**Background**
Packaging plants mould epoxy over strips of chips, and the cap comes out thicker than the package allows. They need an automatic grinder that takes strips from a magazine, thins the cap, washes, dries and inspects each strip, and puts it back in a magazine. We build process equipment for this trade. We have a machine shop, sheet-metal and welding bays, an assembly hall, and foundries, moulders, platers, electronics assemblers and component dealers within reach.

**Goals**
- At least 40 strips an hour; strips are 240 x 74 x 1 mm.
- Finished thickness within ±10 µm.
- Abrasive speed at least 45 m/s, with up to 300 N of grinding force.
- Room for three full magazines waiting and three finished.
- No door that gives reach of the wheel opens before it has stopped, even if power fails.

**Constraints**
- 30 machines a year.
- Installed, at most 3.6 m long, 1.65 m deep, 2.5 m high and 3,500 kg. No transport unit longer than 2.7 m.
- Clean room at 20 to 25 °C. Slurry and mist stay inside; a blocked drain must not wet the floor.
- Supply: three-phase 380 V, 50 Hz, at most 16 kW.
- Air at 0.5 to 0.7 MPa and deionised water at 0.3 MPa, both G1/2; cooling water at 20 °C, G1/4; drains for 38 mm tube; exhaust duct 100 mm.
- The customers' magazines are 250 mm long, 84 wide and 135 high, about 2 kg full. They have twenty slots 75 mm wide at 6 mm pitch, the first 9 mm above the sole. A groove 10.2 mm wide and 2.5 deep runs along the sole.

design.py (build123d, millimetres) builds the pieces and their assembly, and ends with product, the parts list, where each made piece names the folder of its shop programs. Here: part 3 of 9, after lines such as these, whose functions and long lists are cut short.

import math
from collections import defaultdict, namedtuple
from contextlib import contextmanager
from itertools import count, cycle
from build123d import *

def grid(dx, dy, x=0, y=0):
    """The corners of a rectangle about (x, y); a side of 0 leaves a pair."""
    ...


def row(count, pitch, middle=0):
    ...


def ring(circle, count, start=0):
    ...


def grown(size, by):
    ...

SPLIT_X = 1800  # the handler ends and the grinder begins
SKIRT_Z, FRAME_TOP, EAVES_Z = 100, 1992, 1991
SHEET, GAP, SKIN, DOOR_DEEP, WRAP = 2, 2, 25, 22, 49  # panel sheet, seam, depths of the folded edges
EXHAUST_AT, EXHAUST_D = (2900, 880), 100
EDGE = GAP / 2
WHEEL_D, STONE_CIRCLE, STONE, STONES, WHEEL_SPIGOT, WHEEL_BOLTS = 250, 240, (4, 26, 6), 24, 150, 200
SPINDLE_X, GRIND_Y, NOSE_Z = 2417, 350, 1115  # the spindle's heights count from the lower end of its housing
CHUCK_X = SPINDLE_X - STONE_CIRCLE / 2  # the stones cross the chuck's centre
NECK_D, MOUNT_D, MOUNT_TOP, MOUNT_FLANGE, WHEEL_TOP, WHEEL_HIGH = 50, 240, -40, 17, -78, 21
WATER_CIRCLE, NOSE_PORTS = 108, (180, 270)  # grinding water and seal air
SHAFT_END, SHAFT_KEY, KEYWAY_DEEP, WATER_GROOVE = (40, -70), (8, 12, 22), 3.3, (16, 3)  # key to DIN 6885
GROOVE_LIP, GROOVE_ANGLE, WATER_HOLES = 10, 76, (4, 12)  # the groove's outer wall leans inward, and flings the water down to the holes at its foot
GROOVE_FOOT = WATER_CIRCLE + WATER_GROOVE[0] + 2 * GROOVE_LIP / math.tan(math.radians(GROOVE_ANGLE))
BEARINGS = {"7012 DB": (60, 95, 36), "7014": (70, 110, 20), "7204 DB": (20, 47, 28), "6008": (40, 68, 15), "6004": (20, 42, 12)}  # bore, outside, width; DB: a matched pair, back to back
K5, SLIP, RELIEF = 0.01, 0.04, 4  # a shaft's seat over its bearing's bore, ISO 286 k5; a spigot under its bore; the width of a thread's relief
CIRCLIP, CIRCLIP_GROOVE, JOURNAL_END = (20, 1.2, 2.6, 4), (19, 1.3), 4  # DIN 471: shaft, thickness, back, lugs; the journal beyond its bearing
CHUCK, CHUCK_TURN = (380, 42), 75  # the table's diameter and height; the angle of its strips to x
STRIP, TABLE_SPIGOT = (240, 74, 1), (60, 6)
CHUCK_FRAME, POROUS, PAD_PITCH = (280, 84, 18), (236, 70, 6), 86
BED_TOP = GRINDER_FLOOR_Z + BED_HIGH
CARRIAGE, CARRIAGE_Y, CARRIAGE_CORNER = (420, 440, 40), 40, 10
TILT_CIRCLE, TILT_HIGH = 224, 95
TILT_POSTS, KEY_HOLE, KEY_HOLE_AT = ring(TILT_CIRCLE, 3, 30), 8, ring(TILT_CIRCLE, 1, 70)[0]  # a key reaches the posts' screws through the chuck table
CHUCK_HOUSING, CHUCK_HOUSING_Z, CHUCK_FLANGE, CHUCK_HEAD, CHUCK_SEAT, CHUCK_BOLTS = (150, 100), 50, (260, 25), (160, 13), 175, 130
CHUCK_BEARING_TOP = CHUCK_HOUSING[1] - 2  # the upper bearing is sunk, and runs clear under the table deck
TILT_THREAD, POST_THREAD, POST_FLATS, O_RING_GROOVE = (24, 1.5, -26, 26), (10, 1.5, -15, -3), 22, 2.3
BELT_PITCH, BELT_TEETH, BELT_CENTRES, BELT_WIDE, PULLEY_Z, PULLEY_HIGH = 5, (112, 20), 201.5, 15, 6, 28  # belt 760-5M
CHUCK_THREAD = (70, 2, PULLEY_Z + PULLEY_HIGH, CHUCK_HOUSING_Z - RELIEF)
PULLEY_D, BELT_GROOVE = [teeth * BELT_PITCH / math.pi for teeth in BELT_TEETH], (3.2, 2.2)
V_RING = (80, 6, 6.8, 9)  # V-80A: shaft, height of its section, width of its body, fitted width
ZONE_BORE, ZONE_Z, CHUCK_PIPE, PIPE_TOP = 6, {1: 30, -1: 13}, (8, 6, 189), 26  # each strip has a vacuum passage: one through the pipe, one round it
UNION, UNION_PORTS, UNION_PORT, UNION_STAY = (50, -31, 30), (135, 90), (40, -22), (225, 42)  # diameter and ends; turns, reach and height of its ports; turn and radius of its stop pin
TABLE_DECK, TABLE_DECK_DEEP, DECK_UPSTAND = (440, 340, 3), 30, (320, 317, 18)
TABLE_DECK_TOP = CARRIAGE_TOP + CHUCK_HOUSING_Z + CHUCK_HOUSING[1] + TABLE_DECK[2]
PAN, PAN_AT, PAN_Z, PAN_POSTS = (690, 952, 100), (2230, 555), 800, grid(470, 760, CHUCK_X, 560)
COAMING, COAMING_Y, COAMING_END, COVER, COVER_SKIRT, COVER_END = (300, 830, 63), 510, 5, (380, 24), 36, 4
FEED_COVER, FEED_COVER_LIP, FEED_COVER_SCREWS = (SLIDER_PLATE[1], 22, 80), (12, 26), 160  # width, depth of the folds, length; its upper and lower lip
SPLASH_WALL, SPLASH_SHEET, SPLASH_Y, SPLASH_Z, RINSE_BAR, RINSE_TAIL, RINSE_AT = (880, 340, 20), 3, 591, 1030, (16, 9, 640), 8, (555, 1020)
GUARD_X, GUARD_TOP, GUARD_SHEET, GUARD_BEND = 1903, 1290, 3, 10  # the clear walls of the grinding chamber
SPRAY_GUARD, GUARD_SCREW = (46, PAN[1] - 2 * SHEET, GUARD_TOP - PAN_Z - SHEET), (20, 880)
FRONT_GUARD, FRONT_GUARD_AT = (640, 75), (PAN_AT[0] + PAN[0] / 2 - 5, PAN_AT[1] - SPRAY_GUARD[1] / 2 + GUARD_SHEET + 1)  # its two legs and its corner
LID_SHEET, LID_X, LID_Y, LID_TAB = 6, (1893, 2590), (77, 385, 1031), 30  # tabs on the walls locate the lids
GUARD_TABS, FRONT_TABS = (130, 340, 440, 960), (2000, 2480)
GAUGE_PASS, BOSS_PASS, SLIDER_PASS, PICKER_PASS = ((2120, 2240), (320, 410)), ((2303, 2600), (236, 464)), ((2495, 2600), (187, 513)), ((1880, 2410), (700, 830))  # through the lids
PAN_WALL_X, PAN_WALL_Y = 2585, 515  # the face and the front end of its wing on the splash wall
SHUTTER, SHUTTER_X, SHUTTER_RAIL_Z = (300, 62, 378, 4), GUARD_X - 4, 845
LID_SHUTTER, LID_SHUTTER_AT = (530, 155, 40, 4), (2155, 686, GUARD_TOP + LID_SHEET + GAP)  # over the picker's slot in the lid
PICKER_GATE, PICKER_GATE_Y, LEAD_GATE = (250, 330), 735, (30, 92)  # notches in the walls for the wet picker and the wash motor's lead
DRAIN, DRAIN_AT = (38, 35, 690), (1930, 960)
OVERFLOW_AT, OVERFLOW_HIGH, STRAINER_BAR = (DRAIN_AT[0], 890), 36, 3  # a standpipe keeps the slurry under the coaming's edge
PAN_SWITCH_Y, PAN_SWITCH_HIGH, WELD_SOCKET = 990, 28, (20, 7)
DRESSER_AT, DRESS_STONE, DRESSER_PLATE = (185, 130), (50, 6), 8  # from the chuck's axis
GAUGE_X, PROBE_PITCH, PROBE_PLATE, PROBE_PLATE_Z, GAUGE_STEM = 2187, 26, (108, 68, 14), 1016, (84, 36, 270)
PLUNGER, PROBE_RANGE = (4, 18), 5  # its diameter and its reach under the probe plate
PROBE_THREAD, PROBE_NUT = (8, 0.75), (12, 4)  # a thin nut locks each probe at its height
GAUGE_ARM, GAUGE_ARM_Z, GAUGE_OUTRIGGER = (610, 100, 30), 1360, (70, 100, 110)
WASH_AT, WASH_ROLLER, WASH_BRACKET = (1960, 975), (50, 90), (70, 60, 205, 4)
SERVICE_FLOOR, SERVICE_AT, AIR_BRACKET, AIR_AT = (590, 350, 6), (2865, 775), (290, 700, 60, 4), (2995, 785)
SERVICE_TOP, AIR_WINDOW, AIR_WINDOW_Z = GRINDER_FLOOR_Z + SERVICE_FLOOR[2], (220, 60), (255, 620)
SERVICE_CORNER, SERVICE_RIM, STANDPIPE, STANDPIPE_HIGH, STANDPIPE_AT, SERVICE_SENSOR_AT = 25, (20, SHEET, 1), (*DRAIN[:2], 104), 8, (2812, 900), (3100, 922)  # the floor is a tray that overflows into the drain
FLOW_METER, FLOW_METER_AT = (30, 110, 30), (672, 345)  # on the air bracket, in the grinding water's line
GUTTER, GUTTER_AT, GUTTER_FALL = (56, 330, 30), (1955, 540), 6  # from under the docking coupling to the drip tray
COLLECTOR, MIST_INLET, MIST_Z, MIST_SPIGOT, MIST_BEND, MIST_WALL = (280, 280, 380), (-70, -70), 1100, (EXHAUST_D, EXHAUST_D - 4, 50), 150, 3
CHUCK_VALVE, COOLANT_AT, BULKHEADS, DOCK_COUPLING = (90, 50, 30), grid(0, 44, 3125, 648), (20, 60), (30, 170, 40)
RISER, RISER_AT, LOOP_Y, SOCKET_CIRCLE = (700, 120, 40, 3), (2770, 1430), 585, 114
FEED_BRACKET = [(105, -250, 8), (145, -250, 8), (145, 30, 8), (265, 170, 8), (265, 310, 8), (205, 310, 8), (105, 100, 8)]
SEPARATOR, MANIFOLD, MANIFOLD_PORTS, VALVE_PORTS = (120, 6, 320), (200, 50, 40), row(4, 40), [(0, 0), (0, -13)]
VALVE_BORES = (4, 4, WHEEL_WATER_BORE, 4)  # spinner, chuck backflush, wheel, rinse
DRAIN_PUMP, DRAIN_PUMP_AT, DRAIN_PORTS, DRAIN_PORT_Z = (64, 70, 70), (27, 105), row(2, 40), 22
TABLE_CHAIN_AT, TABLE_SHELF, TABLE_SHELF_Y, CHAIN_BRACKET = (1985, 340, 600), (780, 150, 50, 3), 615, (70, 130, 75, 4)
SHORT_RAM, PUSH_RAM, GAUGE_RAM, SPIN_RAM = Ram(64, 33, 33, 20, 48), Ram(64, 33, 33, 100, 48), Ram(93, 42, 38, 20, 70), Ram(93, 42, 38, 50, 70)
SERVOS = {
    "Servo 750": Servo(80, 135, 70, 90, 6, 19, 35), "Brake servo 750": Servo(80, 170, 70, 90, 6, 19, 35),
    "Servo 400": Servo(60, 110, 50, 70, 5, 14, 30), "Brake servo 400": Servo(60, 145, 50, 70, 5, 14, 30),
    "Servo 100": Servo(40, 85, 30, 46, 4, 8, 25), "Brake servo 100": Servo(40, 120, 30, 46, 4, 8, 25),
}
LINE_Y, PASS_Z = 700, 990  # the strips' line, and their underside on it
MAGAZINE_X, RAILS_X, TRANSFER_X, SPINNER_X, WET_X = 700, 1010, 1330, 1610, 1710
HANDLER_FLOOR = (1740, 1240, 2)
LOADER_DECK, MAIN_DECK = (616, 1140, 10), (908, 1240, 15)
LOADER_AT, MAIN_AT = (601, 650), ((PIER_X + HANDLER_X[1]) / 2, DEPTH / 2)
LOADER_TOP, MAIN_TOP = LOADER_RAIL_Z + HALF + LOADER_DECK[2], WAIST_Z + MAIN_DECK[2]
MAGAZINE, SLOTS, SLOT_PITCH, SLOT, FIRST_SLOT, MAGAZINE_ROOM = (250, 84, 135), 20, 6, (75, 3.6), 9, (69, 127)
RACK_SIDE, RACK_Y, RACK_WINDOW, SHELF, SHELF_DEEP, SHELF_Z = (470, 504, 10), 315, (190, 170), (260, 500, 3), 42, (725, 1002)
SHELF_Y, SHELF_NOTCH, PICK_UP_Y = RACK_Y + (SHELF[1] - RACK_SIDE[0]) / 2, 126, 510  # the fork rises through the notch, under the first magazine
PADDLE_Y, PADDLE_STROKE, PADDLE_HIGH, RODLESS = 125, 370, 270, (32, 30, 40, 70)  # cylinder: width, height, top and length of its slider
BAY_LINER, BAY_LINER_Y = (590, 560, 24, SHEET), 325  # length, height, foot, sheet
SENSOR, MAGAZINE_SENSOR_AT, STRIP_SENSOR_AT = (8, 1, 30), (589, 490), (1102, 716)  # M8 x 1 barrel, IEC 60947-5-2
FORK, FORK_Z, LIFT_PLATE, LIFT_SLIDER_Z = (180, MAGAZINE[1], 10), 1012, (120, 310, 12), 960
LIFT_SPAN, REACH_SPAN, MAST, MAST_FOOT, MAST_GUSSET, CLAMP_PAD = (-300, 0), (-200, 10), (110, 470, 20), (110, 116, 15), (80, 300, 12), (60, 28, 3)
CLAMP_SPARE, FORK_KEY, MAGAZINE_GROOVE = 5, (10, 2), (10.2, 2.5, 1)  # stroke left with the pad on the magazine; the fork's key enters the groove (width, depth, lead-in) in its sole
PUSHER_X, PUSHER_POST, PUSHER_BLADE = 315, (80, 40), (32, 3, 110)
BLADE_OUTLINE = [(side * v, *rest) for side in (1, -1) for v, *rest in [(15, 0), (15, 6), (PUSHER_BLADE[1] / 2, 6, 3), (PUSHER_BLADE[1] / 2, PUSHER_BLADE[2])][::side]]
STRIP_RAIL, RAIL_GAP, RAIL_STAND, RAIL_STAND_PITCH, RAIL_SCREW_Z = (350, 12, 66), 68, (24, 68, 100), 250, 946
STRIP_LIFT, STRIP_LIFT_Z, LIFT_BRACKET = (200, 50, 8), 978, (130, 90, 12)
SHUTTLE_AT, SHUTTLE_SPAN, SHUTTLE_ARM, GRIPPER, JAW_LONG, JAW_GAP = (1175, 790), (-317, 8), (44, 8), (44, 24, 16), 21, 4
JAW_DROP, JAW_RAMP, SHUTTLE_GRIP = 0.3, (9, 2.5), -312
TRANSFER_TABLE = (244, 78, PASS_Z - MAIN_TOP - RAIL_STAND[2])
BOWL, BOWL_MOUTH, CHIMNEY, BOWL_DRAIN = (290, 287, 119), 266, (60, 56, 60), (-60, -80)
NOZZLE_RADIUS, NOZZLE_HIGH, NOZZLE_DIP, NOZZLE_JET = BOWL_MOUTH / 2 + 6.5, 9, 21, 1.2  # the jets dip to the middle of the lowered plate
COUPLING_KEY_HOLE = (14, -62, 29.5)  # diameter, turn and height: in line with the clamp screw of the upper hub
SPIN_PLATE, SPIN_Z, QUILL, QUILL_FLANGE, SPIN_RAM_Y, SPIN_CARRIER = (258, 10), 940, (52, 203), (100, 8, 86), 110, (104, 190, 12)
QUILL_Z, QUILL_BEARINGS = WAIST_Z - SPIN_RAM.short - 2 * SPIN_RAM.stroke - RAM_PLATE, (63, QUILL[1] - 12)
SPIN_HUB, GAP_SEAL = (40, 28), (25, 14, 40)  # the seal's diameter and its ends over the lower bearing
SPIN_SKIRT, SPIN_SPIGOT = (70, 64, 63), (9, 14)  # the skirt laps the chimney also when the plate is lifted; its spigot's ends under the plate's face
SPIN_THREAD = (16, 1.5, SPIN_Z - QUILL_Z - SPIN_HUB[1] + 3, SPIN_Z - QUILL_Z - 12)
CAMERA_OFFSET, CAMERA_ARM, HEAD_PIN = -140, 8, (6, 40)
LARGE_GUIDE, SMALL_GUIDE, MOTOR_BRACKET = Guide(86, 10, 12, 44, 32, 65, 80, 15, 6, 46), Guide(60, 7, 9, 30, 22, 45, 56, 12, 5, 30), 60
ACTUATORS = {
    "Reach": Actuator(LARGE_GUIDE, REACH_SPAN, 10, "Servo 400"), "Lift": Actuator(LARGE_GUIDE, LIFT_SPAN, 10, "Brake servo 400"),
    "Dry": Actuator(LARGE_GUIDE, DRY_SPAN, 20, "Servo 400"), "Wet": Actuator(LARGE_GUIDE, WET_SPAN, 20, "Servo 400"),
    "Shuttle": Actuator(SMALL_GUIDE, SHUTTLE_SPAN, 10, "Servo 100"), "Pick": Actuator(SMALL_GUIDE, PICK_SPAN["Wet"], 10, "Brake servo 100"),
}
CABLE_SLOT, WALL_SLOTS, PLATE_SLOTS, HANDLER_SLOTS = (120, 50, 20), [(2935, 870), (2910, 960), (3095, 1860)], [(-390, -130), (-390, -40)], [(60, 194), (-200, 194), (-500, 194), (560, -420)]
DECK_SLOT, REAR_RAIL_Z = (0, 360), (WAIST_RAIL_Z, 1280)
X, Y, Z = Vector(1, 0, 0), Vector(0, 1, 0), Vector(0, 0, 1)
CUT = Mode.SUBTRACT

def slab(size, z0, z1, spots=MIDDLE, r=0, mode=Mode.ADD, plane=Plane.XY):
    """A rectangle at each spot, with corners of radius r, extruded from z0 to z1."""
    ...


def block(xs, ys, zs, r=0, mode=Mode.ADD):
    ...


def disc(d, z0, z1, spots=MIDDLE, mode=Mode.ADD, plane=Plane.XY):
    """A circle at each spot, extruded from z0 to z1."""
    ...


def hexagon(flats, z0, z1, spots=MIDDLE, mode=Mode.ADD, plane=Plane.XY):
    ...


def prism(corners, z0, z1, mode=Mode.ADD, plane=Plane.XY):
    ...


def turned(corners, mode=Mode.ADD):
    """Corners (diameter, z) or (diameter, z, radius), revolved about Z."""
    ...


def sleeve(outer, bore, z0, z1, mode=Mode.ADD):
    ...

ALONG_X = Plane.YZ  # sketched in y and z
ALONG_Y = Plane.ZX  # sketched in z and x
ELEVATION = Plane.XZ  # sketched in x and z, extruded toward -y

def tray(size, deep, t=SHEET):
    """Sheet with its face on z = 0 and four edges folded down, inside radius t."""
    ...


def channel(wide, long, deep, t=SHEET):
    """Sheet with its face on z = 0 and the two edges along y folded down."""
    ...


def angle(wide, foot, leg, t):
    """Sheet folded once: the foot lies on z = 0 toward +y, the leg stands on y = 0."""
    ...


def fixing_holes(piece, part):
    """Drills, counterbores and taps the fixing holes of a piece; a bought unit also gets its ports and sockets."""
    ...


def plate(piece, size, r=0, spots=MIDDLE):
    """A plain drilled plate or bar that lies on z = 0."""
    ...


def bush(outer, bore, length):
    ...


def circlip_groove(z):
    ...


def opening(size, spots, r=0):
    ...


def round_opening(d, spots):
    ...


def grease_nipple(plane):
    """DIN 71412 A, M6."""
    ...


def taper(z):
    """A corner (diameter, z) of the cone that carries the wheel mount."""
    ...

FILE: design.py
def make_wheel_mount():
    bore, rim, low = SHAFT_END[0], WHEEL_TOP + MOUNT_FLANGE, WHEEL_TOP - 8
    (inner, outer), floor = row(2, 2 * WATER_GROOVE[0], WATER_CIRCLE), rim + WATER_GROOVE[1]
    with BuildPart() as part:
        turned([(bore, MOUNT_TOP), (90, MOUNT_TOP), (inner, MOUNT_TOP - 2), (inner, floor), (GROOVE_FOOT, floor), (outer, floor + GROOVE_LIP), (outer + 6, floor + GROOVE_LIP), (155, rim), (MOUNT_D, rim),
                (MOUNT_D, WHEEL_TOP), (WHEEL_SPIGOT - SLIP, WHEEL_TOP), (WHEEL_SPIGOT - SLIP, low), (62, low), (62, SHAFT_END[1] - 2), taper(SHAFT_END[1] - 2)])
        block((0, bore / 2 + KEYWAY_DEEP), (-SHAFT_KEY[1] / 2, SHAFT_KEY[1] / 2), (low, MOUNT_TOP), mode=CUT)
        disc(WATER_HOLES[0], low, floor, ring(outer, WATER_HOLES[1]), CUT)  # water to the cut
        fixing_holes("Wheel mount", part)
    return part.part


def make_mount_washer():
    with BuildPart() as part:
        disc(58, 0, 6)
        fixing_holes("Mount washer", part)
    return part.part


def make_cup_wheel():
    with BuildPart() as part:
        turned([(WHEEL_SPIGOT, 0), (WHEEL_D, 0), (WHEEL_D, -WHEEL_HIGH), (STONE_CIRCLE - 12, -WHEEL_HIGH), (WHEEL_BOLTS - 20, -15), (WHEEL_SPIGOT, -8)])
        with BuildSketch(Plane.XY.offset(-WHEEL_HIGH)):
            with PolarLocations(STONE_CIRCLE / 2, STONES):
                Rectangle(*STONE[:2])
        extrude(amount=-STONE[2])
        fixing_holes("Cup wheel", part)
    return part.part


# ---------------------------------------------------------------- pieces: chuck
def make_tilt_post():
    d, pitch, tip, end = TILT_THREAD
    with BuildPart() as part:
        turned([(0, tip), (d - 2 * pitch, tip), (d, tip + pitch), (d, end + RELIEF), (30, end + RELIEF + 3), (30, TILT_HIGH), (0, TILT_HIGH)])
        slab((10, 30), 40, 56, grid(34, 0), mode=CUT)  # flats for a spanner
        fixing_holes("Tilt post", part)
    return part.part


def make_chuck_housing():
    (d, long), (flange, thick), (_, seat, wide), z = CHUCK_HOUSING, CHUCK_FLANGE, BEARINGS["7014"], TILT_HIGH - CHUCK_HOUSING_Z
    with BuildPart() as part:
        turned([(seat, 1), (seat + 1, 0), (d, 0), (d, z, 3), (flange, z), (flange, z + thick), (d, z + thick, 3), (d, long), (seat + 1, long), (seat, long - 1),
                (seat, CHUCK_BEARING_TOP - wide), (100, CHUCK_BEARING_TOP - wide), (100, wide), (seat, wide)])
        fixing_holes("Chuck housing", part)
    return part.part


def make_chuck_shaft():
    (head, thick), seat, top = CHUCK_HEAD, BEARINGS["7014"][0] + K5, CHUCK_HOUSING_Z + CHUCK_BEARING_TOP
    (nut, _, first, last), spigot = CHUCK_THREAD, TABLE_SPIGOT[0] - SLIP / 2
    with BuildPart() as part:
        turned([(17, PULLEY_Z), (58, PULLEY_Z), (60, PULLEY_Z + 1), (60, first), (nut - 3, first), (nut, first + 1.5), (nut, last), (nut - 3, last), (nut - 3, last + RELIEF), (seat, last + RELIEF),
                (seat, top), (V_RING[0], top), (V_RING[0], CHUCK_SEAT - thick, 0.8), (head, CHUCK_SEAT - thick), (head, CHUCK_SEAT), (spigot, CHUCK_SEAT), (spigot, CHUCK_SEAT + 4), (spigot - 2, CHUCK_SEAT + 5), (17, CHUCK_SEAT + 5)])
        sleeve(86, 78, CHUCK_SEAT - O_RING_GROOVE, CHUCK_SEAT, CUT)
        fixing_holes("Chuck shaft", part)
    return part.part


def make_chuck_table():
    d, high = CHUCK
    with BuildPart() as part:
        turned([(0, TABLE_SPIGOT[1]), TABLE_SPIGOT, (TABLE_SPIGOT[0], 0), (d - 2, 0), (d, 1), (d, high - 1), (d - 2, high), (0, high)])
        disc(16, TABLE_SPIGOT[1], ZONE_Z[-1] + 4, mode=CUT)
        disc(CHUCK_PIPE[0] + 0.1, TABLE_SPIGOT[1], ZONE_Z[1] + 4, mode=CUT)
        for side, z in ZONE_Z.items():  # from the middle to each strip, drilled from the rim and plugged
            disc(ZONE_BORE, *sorted((0, side * d / 2)), [(z, 0)], CUT, ALONG_Y)
            disc(16, *sorted((side * (d / 2 - 8), side * d / 2)), [(z, 0)], CUT, ALONG_Y)
            disc(ZONE_BORE - 1, z, high, [(0, side * PAD_PITCH / 2)], CUT)
        disc(KEY_HOLE, 0, high, [KEY_HOLE_AT], CUT)
        fixing_holes("Chuck table", part)
    return part.part


def make_chuck_frame():
    floor = CHUCK_FRAME[2] - POROUS[2]
    with BuildPart() as part:
        slab(CHUCK_FRAME, 0, CHUCK_FRAME[2], r=3)
        slab(grown(POROUS, 0.5), floor, CHUCK_FRAME[2], r=4, mode=CUT)  # epoxy fills the gap and seals the plate's edge
        slab((POROUS[0] - 16, 5), floor - 3, floor, [(0, v) for v in row(3, 24)], 2, CUT)
        slab((5, 52), floor - 3, floor, [(u, 0) for u in row(3, 80)], 2, CUT)
        disc(6, 0, floor, mode=CUT)
        fixing_holes("Chuck frame", part)
    return part.part


def make_chuck_pipe():
    return bush(*CHUCK_PIPE)


def make_porous_plate():
    return plate("Porous plate", POROUS, 4)


def make_strip():
    return plate("Strip", STRIP, 1)


def pulley(piece, teeth, bore):
    """Grooves 5M, ISO 13050; the teeth of the belt that lies in them are left off"""
    d = teeth * BELT_PITCH / math.pi
    with BuildPart() as part:
        turned([(bore, 0), (d + 7, 0), (d + 7, 1), (d, 1), (d, BELT_WIDE + 2), (d + 7, BELT_WIDE + 2), (d + 7, BELT_WIDE + 3), (bore + 17, BELT_WIDE + 3), (bore + 17, PULLEY_HIGH), (bore, PULLEY_HIGH)])
        with BuildSketch(Plane.XY.offset(1)):
            with PolarLocations(d / 2, teeth):
                SlotOverall(2 * BELT_GROOVE[1], BELT_GROOVE[0])
        extrude(amount=BELT_WIDE + 1, mode=CUT)
        fixing_holes(piece, part)
    return part.part


def make_chuck_pulley():
    return pulley("Chuck pulley", BELT_TEETH[0], 60)


def make_motor_pulley():
    return pulley("Motor pulley", BELT_TEETH[1], SERVOS["Servo 750"].shaft)


def make_chuck_belt():
    lean = (PULLEY_D[0] - PULLEY_D[1]) / 2 / BELT_CENTRES
    with BuildPart() as part:
        for more, mode in ((2.2, Mode.ADD), (0, CUT)):
            large, small = (d / 2 + more for d in PULLEY_D)
            (a, b), (c, e) = ((r * math.sqrt(1 - lean ** 2), y + r * lean) for r, y in ((large, 0), (small, BELT_CENTRES)))
            with BuildSketch():
                with BuildLine():
                    ThreePointArc((-a, b), (0, -large), (a, b))
                    Line((a, b), (c, e))
                    ThreePointArc((c, e), (0, BELT_CENTRES + small), (-c, e))
                    Line((-c, e), (-a, b))
                make_face()
            extrude(amount=BELT_WIDE, mode=mode)
    return part.part


def make_union_body():
    """It hangs on its rotor; only a fork, loose round a pin, keeps it from turning."""
    (d, low, high), (reach, z), (turn, radius) = UNION, UNION_PORT, UNION_STAY
    first, second = (ALONG_X.rotated((0, 0, port_turn)) for port_turn in UNION_PORTS)
    with BuildPart() as part:
        disc(d, low, high)
        slab((radius + 8, 20), -14, -8, [(radius / 2 + 4, 0)], plane=Plane.XY.rotated((0, 0, turn)))
        slab((16, HEAD_PIN[0] + 3), -14, -8, [(radius, 0)], mode=CUT, plane=Plane.XY.rotated((0, 0, turn)))
        for plane, end, level in ((first, 0, z), (second, 16, 0)):
            disc(16, 20, reach, [(0, z)], plane=plane)
            disc(6, end, reach, [(0, z)], CUT, plane)
            disc(8, d / 2, reach, [(0, z)], CUT, plane)
            disc(34 if end else 30, level - 3.5, level + 3.5, mode=CUT)  # a gallery round the rotor for each port
        disc(5, z, 3, ring(36, 1, UNION_PORTS[1]), CUT)
        disc(20.1, low, high, mode=CUT)
    return part.part


def make_union_rotor():
    """Its hexagon lies under the body, where a spanner passes between bed and carriage."""
    under = -CARRIAGE[2] - PULLEY_Z
    low, port_z = under + UNION[1] - 0.1, under + UNION_PORT[1]
    with BuildPart() as part:
        disc(20, low, 14)
        disc(27, under + UNION[2] + 0.1, 0)
        hexagon(24, low - 12, low)
        disc(CHUCK_PIPE[1], port_z - 4, 14, mode=CUT)
        disc(CHUCK_PIPE[0] + 0.1, 2, 14, mode=CUT)  # the pipe slides in; the seal in this bore is left off
        disc(5.5, -10, 10, [(0, port_z)], CUT, ALONG_X.rotated((0, 0, UNION_PORTS[0])))
        disc(3, under - 3, 14, ring(13.6, 6), CUT)
        sleeve(20, 12, under - 3, under + 3, CUT)
    return part.part


def make_chuck_seal():
    """Stretched on the shaft, with its lip bent on the deck."""
    d, section, body, wide = V_RING
    bore, outside = d - 0.4, d + 2 * section
    with BuildPart() as part:
        turned([(bore, wide - body), (outside - 2, 0), (outside, 0), (outside, 1), (d + 4, wide - body + 1.4), (outside, wide - body + 1.4), (outside, wide), (bore + 2, wide), (bore, wide - 1)])
    return part.part


def make_table_deck():
    with BuildPart() as part:
        tray(TABLE_DECK, (TABLE_DECK_DEEP,) * 4, TABLE_DECK[2])
        disc(V_RING[0] + 3, -TABLE_DECK[2], 0, mode=CUT)
        disc(20, -TABLE_DECK[2], 0, TILT_POSTS, CUT)
        fixing_holes("Table deck", part)
    return part.part


def make_deck_upstand():
    """It keeps the water from the deck's holes."""
    return bush(*DECK_UPSTAND)


def make_feed_cover():
    """Folded coated cloth that hangs from the slider before the column's ways; its lower lip lies on the splash wall, at x = 0."""
    (wide, deep, long), (upper, lower), folds = FEED_COVER, FEED_COVER_LIP, 6
    crests = [(-3 - (deep - 5) * (k % 2), 2 + (long - 4) * k / (2 * folds)) for k in range(2 * folds + 1)]
    with BuildPart() as part:
        prism([(x + 1, z) for x, z in crests] + [(x - 2, z) for x, z in reversed(crests)], -wide / 2, wide / 2, plane=ELEVATION)
        prism([(0, -lower), (0, 2), (-8, 2), (-8, 0), (-2, 0), (-2, -lower)], -wide / 2, wide / 2, plane=ELEVATION)
        block((-deep - upper, 0), (-wide / 2, wide / 2), (long - 2, long))
        fixing_holes("Feed cover", part)
    return part.part


def make_way_cover(piece, long):
    """Folded coated cloth between two end plates, along z."""
    (wide, high), folds = COVER, 12
    crests = [((high / 2 - 2) * (-1) ** k, COVER_END + (long - 2 * COVER_END) * k / (2 * folds)) for k in range(2 * folds + 1)]
    with BuildPart() as part:
        prism([(1 - v, z) for v, z in crests] + [(-1 - v - 100 / long, z) for v, z in reversed(crests)], -wide / 2 + 20, wide / 2 - 20, plane=ALONG_X)
        for side in (-1, 1):  # skirts, which hang down outside the coaming
            edge = [(side * (wide / 2 - 22 + v / 10), z) for v, z in crests]
            prism([(u - 1.5, z) for u, z in edge] + [(u + 1.5, z) for u, z in reversed(edge)], -high / 2, COVER_SKIRT, plane=ELEVATION)
        slab(COVER, 0, COVER_END)
        slab(COVER, long - COVER_END, long)
        fixing_holes(piece, part)
    return part.part


# ---------------------------------------------------------------- pieces: pan, gauge, dresser, washer and services
def make_drain_pan():
    """A channel that lies upside down, like a panel; a plate is welded over each end."""
    with BuildPart() as part:
        channel(PAN[0], PAN[1] - 2 * SHEET, PAN[2])
        opening(grown(COAMING, -SHEET), [(CHUCK_X - PAN_AT[0], PAN_AT[1] - COAMING_Y)])
        outlet, overflow = ([(x - PAN_AT[0], PAN_AT[1] - y)] for x, y in (DRAIN_AT, OVERFLOW_AT))
        round_opening(DRAIN[0] + 0.4, overflow)
        round_opening(DRAIN[1], outlet)
        for size in ((DRAIN[0], STRAINER_BAR), (STRAINER_BAR, DRAIN[0])):  # a cross keeps broken strips out of the pipe
            slab(size, -SHEET, 0, outlet)
        fixing_holes("Drain pan", part)
    return part.part


def make_pan_end():
    return plate("Pan end", (PAN[0], PAN[2], SHEET), 1)


def make_spray_guard():
    """The chamber's left wall: clear sheet, bent hot, with the picker's gate."""
    (leg, long, high), t, r = SPRAY_GUARD, GUARD_SHEET, GUARD_BEND
    outer, inner = ([(leg, long / 2 - k), (k, long / 2 - k, r + t - k), (k, k - long / 2, r + t - k), (leg, k - long / 2)] for k in (0, t))
    with BuildPart() as part:
        prism(outer + inner[::-1], 0, high)
        slab((t, LID_TAB), high, high + LID_SHEET, [(t / 2, y - PAN_AT[1]) for y in GUARD_TABS])
        slab((4 * t, PICKER_GATE[0]), high - PICKER_GATE[1], high, [(0, PICKER_GATE_Y - PAN_AT[1])], mode=CUT)
        fixing_holes("Spray guard", part)
    return part.part


def make_front_guard():
    """It stands between the left wall's return and the coaming, and lifts out through the hatch."""
    (long, leg), high, t, r = FRONT_GUARD, SPRAY_GUARD[2], GUARD_SHEET, GUARD_BEND
    outer, inner = ([(-long, k), (-k, k, r + t - k), (-k, leg)] for k in (0, t))
    with BuildPart() as part:
        prism(outer + inner[::-1], 0, high)
        slab((LID_TAB, t), high, high + LID_SHEET, [(x - FRONT_GUARD_AT[0], t / 2) for x in FRONT_TABS])
    return part.part


def chamber_lid(ys):
    """Its origin is on the spindle's axis."""
    def cut(xs, ys, r):
        block([x - SPINDLE_X for x in xs], [y - GRIND_Y for y in ys], (0, LID_SHEET), r, CUT)

    with BuildPart() as part:
        block([x - SPINDLE_X for x in LID_X], [y - GRIND_Y for y in ys], (0, LID_SHEET), 3)
        for passage in (GAUGE_PASS, BOSS_PASS, SLIDER_PASS, PICKER_PASS):
            cut(*passage, 10)
        for y in GUARD_TABS:
            cut(row(2, GUARD_SHEET + 2, GUARD_X + GUARD_SHEET / 2), row(2, LID_TAB + 2, y), 1)
        for x in FRONT_TABS:
            cut(row(2, LID_TAB + 2, x), row(2, GUARD_SHEET + 2, FRONT_GUARD_AT[1] + GUARD_SHEET / 2), 1)
    return part.part


def make_front_lid():
    return chamber_lid((LID_Y[0], LID_Y[1] - EDGE))


def make_rear_lid():
    return chamber_lid((LID_Y[1] + EDGE, LID_Y[2]))

def make_pan_wall():
    """The chamber's back, on the pan's end; its wing stands on the splash wall. Its origin is the top of its corner."""
    left, right = (x - PAN_WALL_X for x in row(2, PAN[0], PAN_AT[0]))
    front, low, t = PAN_WALL_Y - PAN_AT[1] - PAN[1] / 2, PAN_Z + PAN[2] - GUARD_TOP, SHEET
    with BuildPart() as part:
        prism([(left, 0), (0, 0, 2 * t), (0, front), (-t, front), (-t, -t, t), (left, -t)], SPLASH_Z + SPLASH_WALL[1] / 2 - GUARD_TOP, 0)
        block((left, right), (-t, 0), (low, 0))
        slab((LEAD_GATE[0], 4 * t), low, low + LEAD_GATE[1], [(WASH_AT[0] - PAN_WALL_X, 0)], mode=CUT)
    return part.part


def make_shutter():
    """It shuts the picker's gate while the wheel turns, and drips into the pan."""
    return bracket("Shutter", SHUTTER)


def make_lid_shutter():
    """It covers the picker's slot while the wheel turns, and draws back under the gantry's beam."""
    return bracket("Lid shutter", LID_SHUTTER)


def make_coaming_side():
    return plate("Coaming side", (COAMING[1], COAMING[2], SHEET))


def make_coaming_end():
    return plate("Coaming end", (COVER[0], TABLE_DECK_TOP - PAN_Z - SHEET, COAMING_END))


def make_pan_post():
    d, pitch, tip, end = POST_THREAD
    with BuildPart() as part:
        hexagon(POST_FLATS, 0, PAN_Z - BED_TOP)
        turned([(0, tip), (d - 2, tip), (d, tip + 1), (d, end), (d - 1.6 * pitch, end), (d - 1.6 * pitch, 0), (0, 0)])
        fixing_holes("Pan post", part)
    return part.part


def make_drain_pipe():
    return bush(*DRAIN)


def make_weld_socket():
    return bush(WELD_SOCKET[0], 10, WELD_SOCKET[1])


def make_splash_wall():
    with BuildPart() as part:
        tray(SPLASH_WALL, (SPLASH_WALL[2],) * 4, SPLASH_SHEET)
        disc(RINSE_BAR[0] + 0.4, -SPLASH_SHEET, 0, [(SPLASH_Y - RINSE_AT[0], RINSE_AT[1] - SPLASH_Z)], CUT)
        disc(MIST_SPIGOT[1], -SPLASH_SHEET, 0, [(SPLASH_Y - EXHAUST_AT[1] - MIST_INLET[1], MIST_Z - SPLASH_Z)], CUT)
        fixing_holes("Splash wall", part)
    return part.part


def make_rinse_bar():
    (outside, bore, long), inlet = RINSE_BAR, PAN_AT[0] + PAN[0] / 2 + RINSE_TAIL
    with BuildPart() as part:
        sleeve(outside, bore, 0, long)
        disc(1.5, -outside, 0, [(z, 0) for z in row(9, 36, inlet - CHUCK_X)], CUT, ALONG_Y)
        disc(1.5, -outside, 0, [(0, inlet - WASH_AT[0])], CUT, ALONG_X.rotated((0, 0, 9)))  # this jet keeps the sponge roller wet
        fixing_holes("Rinse bar", part)
    return part.part


def make_gauge_arm():
    return plate("Gauge arm", GAUGE_ARM, 4)


def make_gauge_outrigger():
    return plate("Gauge outrigger", GAUGE_OUTRIGGER)


def make_gauge_stem():
    wide, thick, long = GAUGE_STEM
    with BuildPart() as part:
        slab(GAUGE_STEM, 0, long)
        slab((long - 32, wide - 24), 4 - thick / 2, thick / 2, [(long / 2 + 8, 0)], 8, CUT, ALONG_Y)
        slab((6, 6), 0, long, [(-PROBE_PITCH / 2, -thick / 2 - 1)], mode=CUT)  # for the probes' leads
        fixing_holes("Gauge stem", part)
    return part.part


def make_probe_plate():
    with BuildPart() as part:
        slab(PROBE_PLATE, 0, PROBE_PLATE[2], [(0, PROBE_PLATE[1] / 2 - 16)], 3)
        fixing_holes("Probe plate", part)
    return part.part


def make_probe():
    """A threaded barrel, with its lock nut drawn down on the probe plate."""
    with BuildPart() as part:
        turned([(0, -8), (7, -8), (7, 0), (8, 0), (8, 58), (4, 62), (4, 68), (0, 68)])
        hexagon(PROBE_NUT[0], PROBE_PLATE[2], PROBE_PLATE[2] + PROBE_NUT[1])
        disc(PLUNGER[0] + 0.06, -8, PLUNGER[1] + PROBE_RANGE, mode=CUT)
        disc(PLUNGER[0] + 1.6, PLUNGER[1] - 2, PLUNGER[1] + PROBE_RANGE, mode=CUT)
    return part.part


def make_probe_plunger():
    """Its collar ends its travel both ways."""
    d, reach = PLUNGER
    with BuildPart() as part:
        turned([(0, -reach), (d, -reach, 1.5), (d, reach - 2), (d + 1.5, reach - 2), (d + 1.5, reach), (0, reach)])
    return part.part


def make_dresser_plate():
    with BuildPart() as part:
        disc(DRESS_STONE[0], 0, DRESSER_PLATE)
        fixing_holes("Dresser plate", part)
    return part.part


def make_dressing_stone():
    return bush(DRESS_STONE[0], 40, DRESS_STONE[1])


def make_wash_bracket():
    with BuildPart() as part:
        angle(*WASH_BRACKET)
        disc(14, 0, WASH_BRACKET[3], [(WASH_AT[1] - PAN_Z - SHEET, 0)], CUT, ALONG_Y)
        fixing_holes("Wash bracket", part)
    return part.part


def make_wash_motor_case():
    with BuildPart() as part:
        turned([(8.1, 0), (46, 0), (46, -35), (40, -35), (40, -95, 3), (0, -95), (0, -20), (8.1, -20)])
        fixing_holes("Wash motor case", part)
    return part.part


def make_wash_motor_shaft():
    with BuildPart() as part:
        disc(8, -19.9, 80)
        block((3, 4), (-4, 4), (8, 80), mode=CUT)
    return part.part


def make_wash_roller():
    with BuildPart() as part:
        sleeve(WASH_ROLLER[0], 7.92, 0, WASH_ROLLER[1])
        block((3, 5), (-4, 4), (0, WASH_ROLLER[1]))  # the shaft's flat drives it
    return part.part


def make_service_floor():
    with BuildPart() as part:
        slab(SERVICE_FLOOR, 0, SERVICE_FLOOR[2], r=SERVICE_CORNER)
        fixing_holes("Service floor", part)
    return part.part


def make_service_rim():
    """A strip bent round the service floor's edge, with its seam at the back."""
    high, t, seam = SERVICE_RIM
    with BuildPart() as part:
        slab(SERVICE_FLOOR, 0, high, r=SERVICE_CORNER)
        slab(grown(SERVICE_FLOOR, -t), 0, high, r=SERVICE_CORNER - t, mode=CUT)
        slab((seam, 4 * t), 0, high, [(0, SERVICE_FLOOR[1] / 2)], mode=CUT)
    return part.part


def make_standpipe():
    return bush(*STANDPIPE)


def make_dock_gutter():
    """A channel that lies upside down, like a panel."""
    with BuildPart() as part:
        channel(*GUTTER)
    return part.part


def make_flow_meter():
    """It lies on its back, with the water rising along y."""
    wide, long, deep = FLOW_METER
    with BuildPart() as part:
        slab(FLOW_METER, 0, deep, r=3)
        slab((wide / 3, long / 3), deep - 1, deep, [(0, 12)], 2, CUT)  # the sight glass
        disc(16, deep, deep + 14, [(0, -22)])  # the needle valve's knob
        fixing_holes("Flow meter", part)
    return part.part


def make_air_bracket():
    with BuildPart() as part:
        angle(*AIR_BRACKET)
        slab(AIR_WINDOW, 0, AIR_BRACKET[3], [(0, z - SERVICE_TOP) for z in AIR_WINDOW_Z], 15, CUT)
        fixing_holes("Air bracket", part)
    return part.part


def bracket(piece, size):
    with BuildPart() as part:
        angle(*size)
        fixing_holes(piece, part)
    return part.part


def make_riser():
    return bracket("Riser", RISER)


def make_table_shelf():
    return bracket("Table shelf", TABLE_SHELF)


def make_chain_bracket():
    return bracket("Chain bracket", CHAIN_BRACKET)


def make_feed_bracket():
    with BuildPart() as part:
        prism(FEED_BRACKET, 0, 4)
        fixing_holes("Feed bracket", part)
    return part.part


def make_chuck_valve():
    with BuildPart() as part:
        slab(CHUCK_VALVE, 0, CHUCK_VALVE[2], r=3)
        slab((30, 17), CHUCK_VALVE[2], 70, grid(0, 19, -12), 3)
        fixing_holes("Chuck valve", part)
    return part.part


def make_vacuum_pump():
    with BuildPart() as part:
        slab((200, 150), 0, 8, r=8)
        disc(25, 8, 26, grid(120, 80))  # rubber buffers between the base plate and the pump
        slab((150, 110), 26, 32, r=6)
        slab((150, 80), 32, 50)
        disc(130, -140, 40, [(0, 95)], plane=ALONG_X)
        disc(150, 40, 130, [(0, 95)], plane=ALONG_X)
        slab((70, 70), 150, 190, [(-40, 0)], 6)
        disc(24, 150, 200, grid(0, 60, 90))
        fixing_holes("Vacuum pump", part)
    return part.part


def make_separator_shell():
    """Square tube, so that the fittings seal on a flat wall."""
    side, wall, high = SEPARATOR
    with BuildPart() as part:
        slab((side, side), 0, high, r=2 * wall)
        slab(grown((side, side), -wall), 0, high, r=wall, mode=CUT)
        fixing_holes("Separator shell", part)
    return part.part


def make_level_switch():
    with BuildPart() as part:
        turned([(0, -13), (8, -9), (8, -7), (10, -7), (10, 0), (12, 0), (12, 19, 2), (0, 19)])
        hexagon(13, 0, 6)
    return part.part


def make_drain_pump():
    """Its rollers keep the tube shut, so that it empties the separator against the vacuum."""
    long, wide, high = DRAIN_PUMP
    with BuildPart() as part:
        slab((long, wide + 30), 0, 4, r=6)
        slab(DRAIN_PUMP, 4, 38, r=6)
        disc(42, 38, high)
        fixing_holes("Drain pump", part)
    return part.part


def make_separator_end():
    return plate("Separator end", (SEPARATOR[0] + 34, SEPARATOR[0] + 34, 6), 8)


def make_water_manifold():
    with BuildPart() as part:
        slab(MANIFOLD, 0, MANIFOLD[2], r=3)
        disc(8, -MANIFOLD[0] / 2, MANIFOLD_PORTS[-1] + 6, [(0, 24)], CUT, ALONG_X)  # the gallery
        for (_, v), z in zip(VALVE_PORTS, (24, 20)):
            for u, bore in zip(MANIFOLD_PORTS, VALVE_BORES):
                disc(bore, z, MANIFOLD[2], [(u, v)], CUT)
        fixing_holes("Water manifold", part)
    return part.part


def make_water_valves():
    places = [(u, 0) for u in MANIFOLD_PORTS]
    with BuildPart() as part:
        slab((MANIFOLD_PORTS[-1] - MANIFOLD_PORTS[0] + 36, 46), 0, 14, r=3)
        slab((20, 32), 14, 58, places, 4)
        slab((16, 20), 34, 54, [(u, 24) for u in MANIFOLD_PORTS], 2)
        for u, bore in zip(MANIFOLD_PORTS, VALVE_BORES):  # their passages, drawn open
            disc(bore, 0, 9, [(u, v) for _, v in VALVE_PORTS], CUT)
            slab((bore + 1, bore + 14), 10 - bore, 10, [(u, VALVE_PORTS[1][1] / 2)], 2, CUT)
        fixing_holes("Water valves", part)
    return part.part


def make_mist_collector():
    low, (outside, bore, long) = -COLLECTOR[2], MIST_SPIGOT
    with BuildPart() as part:
        slab(COLLECTOR, low, 0, r=16)
        slab(grown(COLLECTOR, -3), low + 3, -14, r=13, mode=CUT)
        sleeve(outside, bore, 0, 25)
        disc(bore, -14, 0, mode=CUT)
        disc(outside, low - long, low, [MIST_INLET])
        disc(bore, low - long, low + 3, [MIST_INLET], CUT)
        fixing_holes("Mist collector", part)
    return part.part


def make_mist_spigot():
    return bush(*MIST_SPIGOT)


def mist_hose_ends():
    """How far its level end and its upright end lie from the corner of its way."""
    return EXHAUST_AT[0] + MIST_INLET[0] - PAN_AT[0] - PAN[0] / 2 - 12, FRAME_TOP - COLLECTOR[2] - MIST_Z - 10


def make_mist_hose():
    level, upright = mist_hose_ends()
    with BuildPart() as part:
        with BuildLine(Plane.XZ) as way:
            FilletPolyline((-level, 0), (0, 0), (0, upright), radius=MIST_BEND)
        with BuildSketch(Plane.XY.offset(upright)):
            Circle(EXHAUST_D / 2 + MIST_WALL)
            Circle(EXHAUST_D / 2 - 0.04, mode=CUT)
        sweep(path=way.wire())
    return part.part


def make_hose_clip():
    d = EXHAUST_D + 2 * MIST_WALL
    with BuildPart() as part:
        sleeve(d + 1.6, d, -6, 6)
        disc(11, -12, 12, [(d / 2 + 6, 0)], plane=ALONG_X)
        hexagon(7, 12, 18, [(d / 2 + 6, 0)], plane=ALONG_X)
    return part.part


# ---------------------------------------------------------------- pieces: bought screw actuators
def actuator_ends(kind):
    """Where the slider meets the end block and the motor bracket; x = 0 is its middle at the far end from the motor."""
    guide, (first, last) = ACTUATORS[kind][:2]
    return -guide.slider / 2, last - first + guide.slider / 2


def make_actuator_rail(kind):
    guide, servo, (x0, x1) = ACTUATORS[kind].guide, SERVOS[ACTUATORS[kind].servo], actuator_ends(kind)
    half, inner, axis = guide.wide / 2, guide.wide / 2 - guide.wall, [(0, guide.axis)]
    with BuildPart() as part:
        block((x0 - 15, x1), (-half, half), (0, guide.rail))
        block((x0, x1), (-inner, inner), (guide.floor, guide.rail), mode=CUT)
        slab((2 * inner + 4, 6), x0, x1, axis, mode=CUT, plane=ALONG_X)  # ball tracks
        block((x1, x1 + MOTOR_BRACKET), (-half, half), (0, guide.axis + servo.flange / 2))
        disc(guide.screw + 0.1, x0 - 10, x1 + 16, axis, CUT, ALONG_X)
        disc(servo.pilot, x1 + 16, x1 + MOTOR_BRACKET, axis, CUT, ALONG_X)
        slab((28, 20), guide.axis, guide.top, [(x1 + 38, 0)], 4, CUT)
        fixing_holes(kind + " actuator rail", part)
    return part.part


def make_actuator_slider(kind):
    guide = ACTUATORS[kind].guide
    inner, axis = guide.wide - 2 * guide.wall - 0.1, [(0, guide.axis)]
    with BuildPart() as part:
        slab((guide.slider, inner), guide.floor + 1, guide.top)
        slab((inner + 4, 5.9), -guide.slider / 2, guide.slider / 2, axis, plane=ALONG_X)
        disc(guide.screw + 0.1, -guide.slider / 2, guide.slider / 2, axis, CUT, ALONG_X)
        grease_nipple(Plane((0, inner / 2, (guide.rail + guide.top) / 2), z_dir=Y))
        fixing_holes(kind + " actuator slider", part)
    return part.part


def make_actuator_screw(kind):
    """With its coupling, along z."""
    d, servo, (x0, x1) = ACTUATORS[kind].guide.screw, SERVOS[ACTUATORS[kind].servo], actuator_ends(kind)
    hub, mouth, seat = servo.shaft + 17, x1 + MOTOR_BRACKET - 6, x1 + MOTOR_BRACKET - servo.out - 1
    with BuildPart() as part:
        turned([(0, x0 - 9.9), (d, x0 - 9.9), (d, x1 + 16.1), (hub, x1 + 16.1), (hub, mouth), (servo.shaft, mouth), (servo.shaft, seat), (0, seat)])
        block((0, hub / 2), (-0.75, 0.75), (seat + 2, mouth), mode=CUT)  # the hub is slit, with its screw across the slit
        disc(4, -1, 1, [(mouth - 8, hub / 2 - 4)], plane=ALONG_Y)
    return part.part


# ---------------------------------------------------------------- pieces: magazine rack and lift
def make_handler_floor():
    with BuildPart() as part:
        slab(HANDLER_FLOOR, 0, HANDLER_FLOOR[2], r=4)
        disc(DRAIN[0] + 22, 0, HANDLER_FLOOR[2], [(SPINNER_X + BOWL_DRAIN[0] - SPLIT_X / 2, BOWL_DRAIN[1])], CUT)
        fixing_holes("Handler floor", part)
    return part.part


def make_loader_deck():
    return plate("Loader deck", LOADER_DECK, 5)


def make_main_deck():
    x = SPINNER_X - MAIN_AT[0]
    with BuildPart() as part:
        slab(MAIN_DECK, 0, MAIN_DECK[2], r=5)
        disc(CHIMNEY[0], 0, MAIN_DECK[2], [(x, 0)], CUT)
        disc(DRAIN[0] + 8, 0, MAIN_DECK[2], [(x + BOWL_DRAIN[0], BOWL_DRAIN[1])], CUT)
        slab(CABLE_SLOT, 0, MAIN_DECK[2], [DECK_SLOT], CABLE_SLOT[2], CUT)
        fixing_holes("Main deck", part)
    return part.part


def make_rack_side():
    long, high, thick = RACK_SIDE
    with BuildPart() as part:
        slab(RACK_SIDE, 0, thick, [(0, high / 2)], 2)
        slab(RACK_WINDOW, 0, thick, [(u, z - LOADER_TOP - SHELF_DEEP - RACK_WINDOW[1] / 2 + 4) for u in row(2, RACK_WINDOW[0] + 24) for z in SHELF_Z], 20, CUT)
        fixing_holes("Rack side", part)
    return part.part


def make_bay_liner():
    """The loading bay's left wall, before the hoses and cables on the back of the gear plate."""
    return bracket("Bay liner", BAY_LINER)


def make_sensor(wall):
    """A threaded barrel with its face on z = 0, and its lock nut under a wall."""
    d, _, long = SENSOR
    with BuildPart() as part:
        turned([(0, 0), (d - 1, 0), (d, -0.5), (d, 4 - long), (d - 2, 4 - long), (d - 3, -long), (0, -long)])
        hexagon(13, -wall - 3.5, 0.5 - wall)
    return part.part


def make_shelf():
    _, long, thick = SHELF
    with BuildPart() as part:
        tray(SHELF, (SHELF_DEEP, SHELF_DEEP, SHELF_DEEP, 0), thick)
        slab((FORK[0] + 10, 2 * SHELF_NOTCH), -thick, 0, [(0, long / 2)], 5, CUT)
        slab((14, long), -thick, 0, [(0, 16)], 3, CUT)  # for the paddle
        fixing_holes("Shelf", part)
    return part.part


def make_magazine():
    (long, wide, high), (groove, deep, lead) = MAGAZINE, MAGAZINE_GROOVE
    flank = [(groove / 2 + lead, 0), (groove / 2, lead), (groove / 2, deep)]
    with BuildPart() as part:
        slab((wide, high), -long / 2, long / 2, [(0, high / 2)], 1.5, plane=ALONG_X)
        slab(MAGAZINE_ROOM, -long / 2, long / 2, [(0, high / 2)], mode=CUT, plane=ALONG_X)
        slab(SLOT, -long / 2, long / 2, [(0, FIRST_SLOT + SLOT[1] / 2 + k * SLOT_PITCH) for k in range(SLOTS)], mode=CUT, plane=ALONG_X)
        prism(flank + [(-v, z) for v, z in reversed(flank)], -long / 2, long / 2, CUT, ALONG_X)
    return part.part


def make_rodless_body():
    wide, high, top, slider = RODLESS
    with BuildPart() as part:
        slab((PADDLE_STROKE + slider, wide), 0, high, [(PADDLE_STROKE / 2, 0)])
        slab((PADDLE_STROKE + slider, 6), high - 9, high - 4, grid(0, wide, PADDLE_STROKE / 2), mode=CUT)
        slab((20, wide + 8), 0, top - 2, grid(PADDLE_STROKE + slider + 20, 0, PADDLE_STROKE / 2))
        fixing_holes("Rodless body", part)
    return part.part


def make_rodless_slider():
    wide, high, top, long = RODLESS
    with BuildPart() as part:
        slab((long, wide + 8), high - 8.9, top)
        slab((long, wide + 0.2), high - 4.1, high + 0.1, mode=CUT)
        slab((long, wide - 5.8), 0, high, mode=CUT)
        fixing_holes("Rodless slider", part)
    return part.part


def make_paddle():
    half = RODLESS[3] / 2
    with BuildPart() as part:
        prism([(-half, 0), (half, 0), (half, 10), (18, 10, 4), (-8, 170, 20), (-8, PADDLE_HIGH, 3), (-20, PADDLE_HIGH, 3), (-20, 10, 3), (-half, 10)], -5, 5, plane=ELEVATION)
        fixing_holes("Paddle", part)
    return part.part


def make_mast_foot():
    return plate("Mast foot", MAST_FOOT, 3)


def make_mast():
    return plate("Mast", MAST)


def gusset(piece, size):
    foot, high, thick = size
    with BuildPart() as part:
        prism([(0, 0), (foot, 0), (foot, 16), (16, high), (0, high)], -thick / 2, thick / 2)
        prism([(18, 20, 4), (foot - 18, 20, 4), (18, high * 0.76, 4)], -thick / 2, thick / 2, CUT)
        fixing_holes(piece, part)
    return part.part


def make_mast_gusset():
    return gusset("Mast gusset", MAST_GUSSET)


def make_lift_plate():
    return plate("Lift plate", LIFT_PLATE, 4)


def make_fork():
    with BuildPart() as part:
        slab(FORK, 0, FORK[2], r=3)
        slab((FORK[0], FORK_KEY[0]), FORK[2], FORK[2] + FORK_KEY[1])
        fixing_holes("Fork", part)
    return part.part


def make_clamp_pad():
    return plate("Clamp pad", CLAMP_PAD, 4)


def make_pusher_post():
    return plate("Pusher post", (*PUSHER_POST, PASS_Z + STRIP[2] / 2 - PUSH_RAM.thick / 2 - LOADER_TOP))


def make_pusher_blade():
    with BuildPart() as part:
        prism(BLADE_OUTLINE, -PUSHER_BLADE[0] / 2, PUSHER_BLADE[0] / 2, plane=ALONG_X)
        fixing_holes("Pusher blade", part)
    return part.part


# ---------------------------------------------------------------- pieces: rails, shuttle, transfer table and spinner
def make_strip_rail():
    """Its origin is on the edge of the ledge that carries the strip."""
    long, thick, high = STRIP_RAIL
    ledge = (SLOT[0] - RAIL_GAP) / 2
    with BuildPart() as part:
        block((-long / 2, long / 2), (0, thick), (6 - high, 6))
        prism([(-long / 2, 0), (long / 2, 0), (long / 2, ledge + 2), (long / 2 - 15, ledge), (15 - long / 2, ledge), (-long / 2, ledge + 2)], 0, 6, CUT)
        fixing_holes("Strip rail", part)
    return part.part


def make_rail_stand():
    return plate("Rail stand", RAIL_STAND)


def make_rail_knob():
    with BuildPart() as part:
        turned([(0, -20), (6, -20), (6, 0), (12, 0), (12, 36), (30, 36), (30, 46, 2), (22, 46), (22, 45), (0, 45)])
    return part.part


def make_lift_bracket():
    wide, high, thick = LIFT_BRACKET
    with BuildPart() as part:
        slab(LIFT_BRACKET, 0, thick, [(0, high / 2)], 2)
        slab((wide - 54, 70), 0, thick, r=25, mode=CUT)
        slab((26, 9), 0, thick, grid(76, 0, 0, 52), 4, CUT)
        fixing_holes("Lift bracket", part)
    return part.part


def make_strip_lift_plate():
    return plate("Strip lift plate", STRIP_LIFT, 5)


def make_shuttle_arm():
    (wide, thick), reach = SHUTTLE_ARM, LINE_Y - SHUTTLE_AT[1] - GRIPPER[1] / 2
    under = PASS_Z + GRIPPER[2] / 2 + 1 - MAIN_TOP - SMALL_GUIDE.top
    with BuildPart() as part:
        prism([(25, 0), (25, 10), (-25, 10), (-25, under + thick), (reach, under + thick), (reach, under), (-37, under), (-37, 0)], -wide / 2, wide / 2, plane=ALONG_X)
        slab((20, 28), under, under + thick, [(0, reach + GRIPPER[1] + 15)], 5, CUT)  # for the gripper's hose and lead
        fixing_holes("Shuttle arm", part)
    return part.part


def make_gripper_body():
    """Its fixed jaw lies under the pass line, z = 0, and its ramp picks up a strip that hangs down."""
    (long, _, high), tip = GRIPPER, -GRIPPER[0] / 2 - JAW_LONG
    with BuildPart() as part:
        slab(GRIPPER, 1 - high / 2, 1 + high / 2)
        prism([(0, -JAW_DROP), (tip + JAW_RAMP[0], -JAW_DROP), (tip, -JAW_RAMP[1]), (tip, -3), (0, -3)], -8, 8, plane=ELEVATION)
        block((-long / 2, -6), (-8.1, 8.1), (-JAW_DROP, JAW_GAP - JAW_DROP + 1.5), mode=CUT)
        fixing_holes("Gripper body", part)
    return part.part


def make_gripper_jaw():
    with BuildPart() as part:
        block((-GRIPPER[0] / 2 - JAW_LONG, -6.1), (-8, 8), (JAW_GAP - JAW_DROP, JAW_GAP - JAW_DROP + 1.5))
    return part.part


def make_transfer_table():
    high = TRANSFER_TABLE[2]
    with BuildPart() as part:
        slab(TRANSFER_TABLE, 0, high, r=4)
        slab((200, 3), high - 1, high, [(0, v) for v in row(3, 12)], 1.4, CUT)
        slab((3, 26), high - 1, high, r=1.4, mode=CUT)
        disc(3, 0, high, mode=CUT)
        fixing_holes("Transfer table", part)
    return part.part


def make_bowl_floor():
    with BuildPart() as part:
        slab((BOWL[0] + 6,) * 2, 0, SHEET, r=40)
        disc(CHIMNEY[1], 0, SHEET, mode=CUT)
        disc(DRAIN[1], 0, SHEET, [BOWL_DRAIN], CUT)
        fixing_holes("Bowl floor", part)
    return part.part


def make_bowl_wall():
    return bush(*BOWL)


def make_bowl_rim():
    with BuildPart() as part:
        sleeve(BOWL[0] + 16, BOWL_MOUTH, 0, 3)
        fixing_holes("Bowl rim", part)
    return part.part


def make_bowl_chimney():
    return bush(*CHIMNEY)


def make_bowl_nozzle():
    jet = Plane((0, 0, NOZZLE_HIGH), z_dir=(-X).rotate(Axis.Y, -NOZZLE_DIP))
    with BuildPart() as part:
        disc(5, -3, 0)
        hexagon(12, 0, 16)
        disc(11, 0, 16, [(0, NOZZLE_HIGH)], plane=ALONG_X)
        disc(4, 0, 8.5, plane=jet)
        disc(5, -1, 16, [(0, NOZZLE_HIGH)], CUT, ALONG_X)
        disc(NOZZLE_JET, 0, 8.5, mode=CUT, plane=jet)
    return part.part


def make_spin_carrier():
    thick = SPIN_CARRIER[2]
    with BuildPart() as part:
        slab(SPIN_CARRIER, -thick, 0, [(0, SPIN_CARRIER[1] / 2 - 54)], 8)
        disc(SERVOS["Servo 400"].pilot, -thick, 0, mode=CUT)
        fixing_holes("Spin carrier", part)
    return part.part


def make_spin_quill():
    (d, long), (flange, thick, _), (low, high), (_, seat, wide) = QUILL, QUILL_FLANGE, QUILL_BEARINGS, BEARINGS["6004"]
    gap, first, last = GAP_SEAL[0] + 0.1, low + GAP_SEAL[1], low + GAP_SEAL[2]
    with BuildPart() as part:
        turned([(seat + 1, 0), (flange, 0), (flange, thick), (d, thick, 1), (d, long), (seat + 1, long), (seat, long - 1), (seat, high), (34, high), (34, last), (gap, last), (gap, first), (34, first), (34, low + wide),
                (seat, low + wide), (seat, low), (seat + 1, low - 2)])
        sleeve(32, GAP_SEAL[0], first + 7, last - 7, CUT)  # vacuum passes from here into the shaft, between two gap seals
        key, turn, z = COUPLING_KEY_HOLE
        disc(key, 0, d / 2, [(0, z)], CUT, ALONG_X.rotated((0, 0, turn)))
        fixing_holes("Spin quill", part)
    return part.part


def make_spin_shaft():
    (low, high), seat, wide, d, (nose, _, first, top) = QUILL_BEARINGS, BEARINGS["6004"][0] + K5, BEARINGS["6004"][2], GAP_SEAL[0], SPIN_THREAD
    with BuildPart() as part:
        turned([(0, 20), (14, 20), (14, 44), (19, 44), (19, low - JOURNAL_END - 2), (seat, low - JOURNAL_END), (seat, low + wide), (d, low + wide), (d, high), (seat, high), (seat, first - 4), (seat - 1, first - 3), (nose - 2.4, first - 3), (nose - 2.4, first),
                (nose, first), (nose, top - 1), (nose - 2, top), (5, top), (5, low + 22), (0, low + 22)])
        disc(4, -d, d, [(0, low + 27)], CUT, ALONG_X)
        for z in (low - CIRCLIP_GROOVE[1], high + wide):
            circlip_groove(z)
    return part.part


def make_spin_skirt():
    """It sheds the rinse water outside the bowl's chimney."""
    return bush(*SPIN_SKIRT)
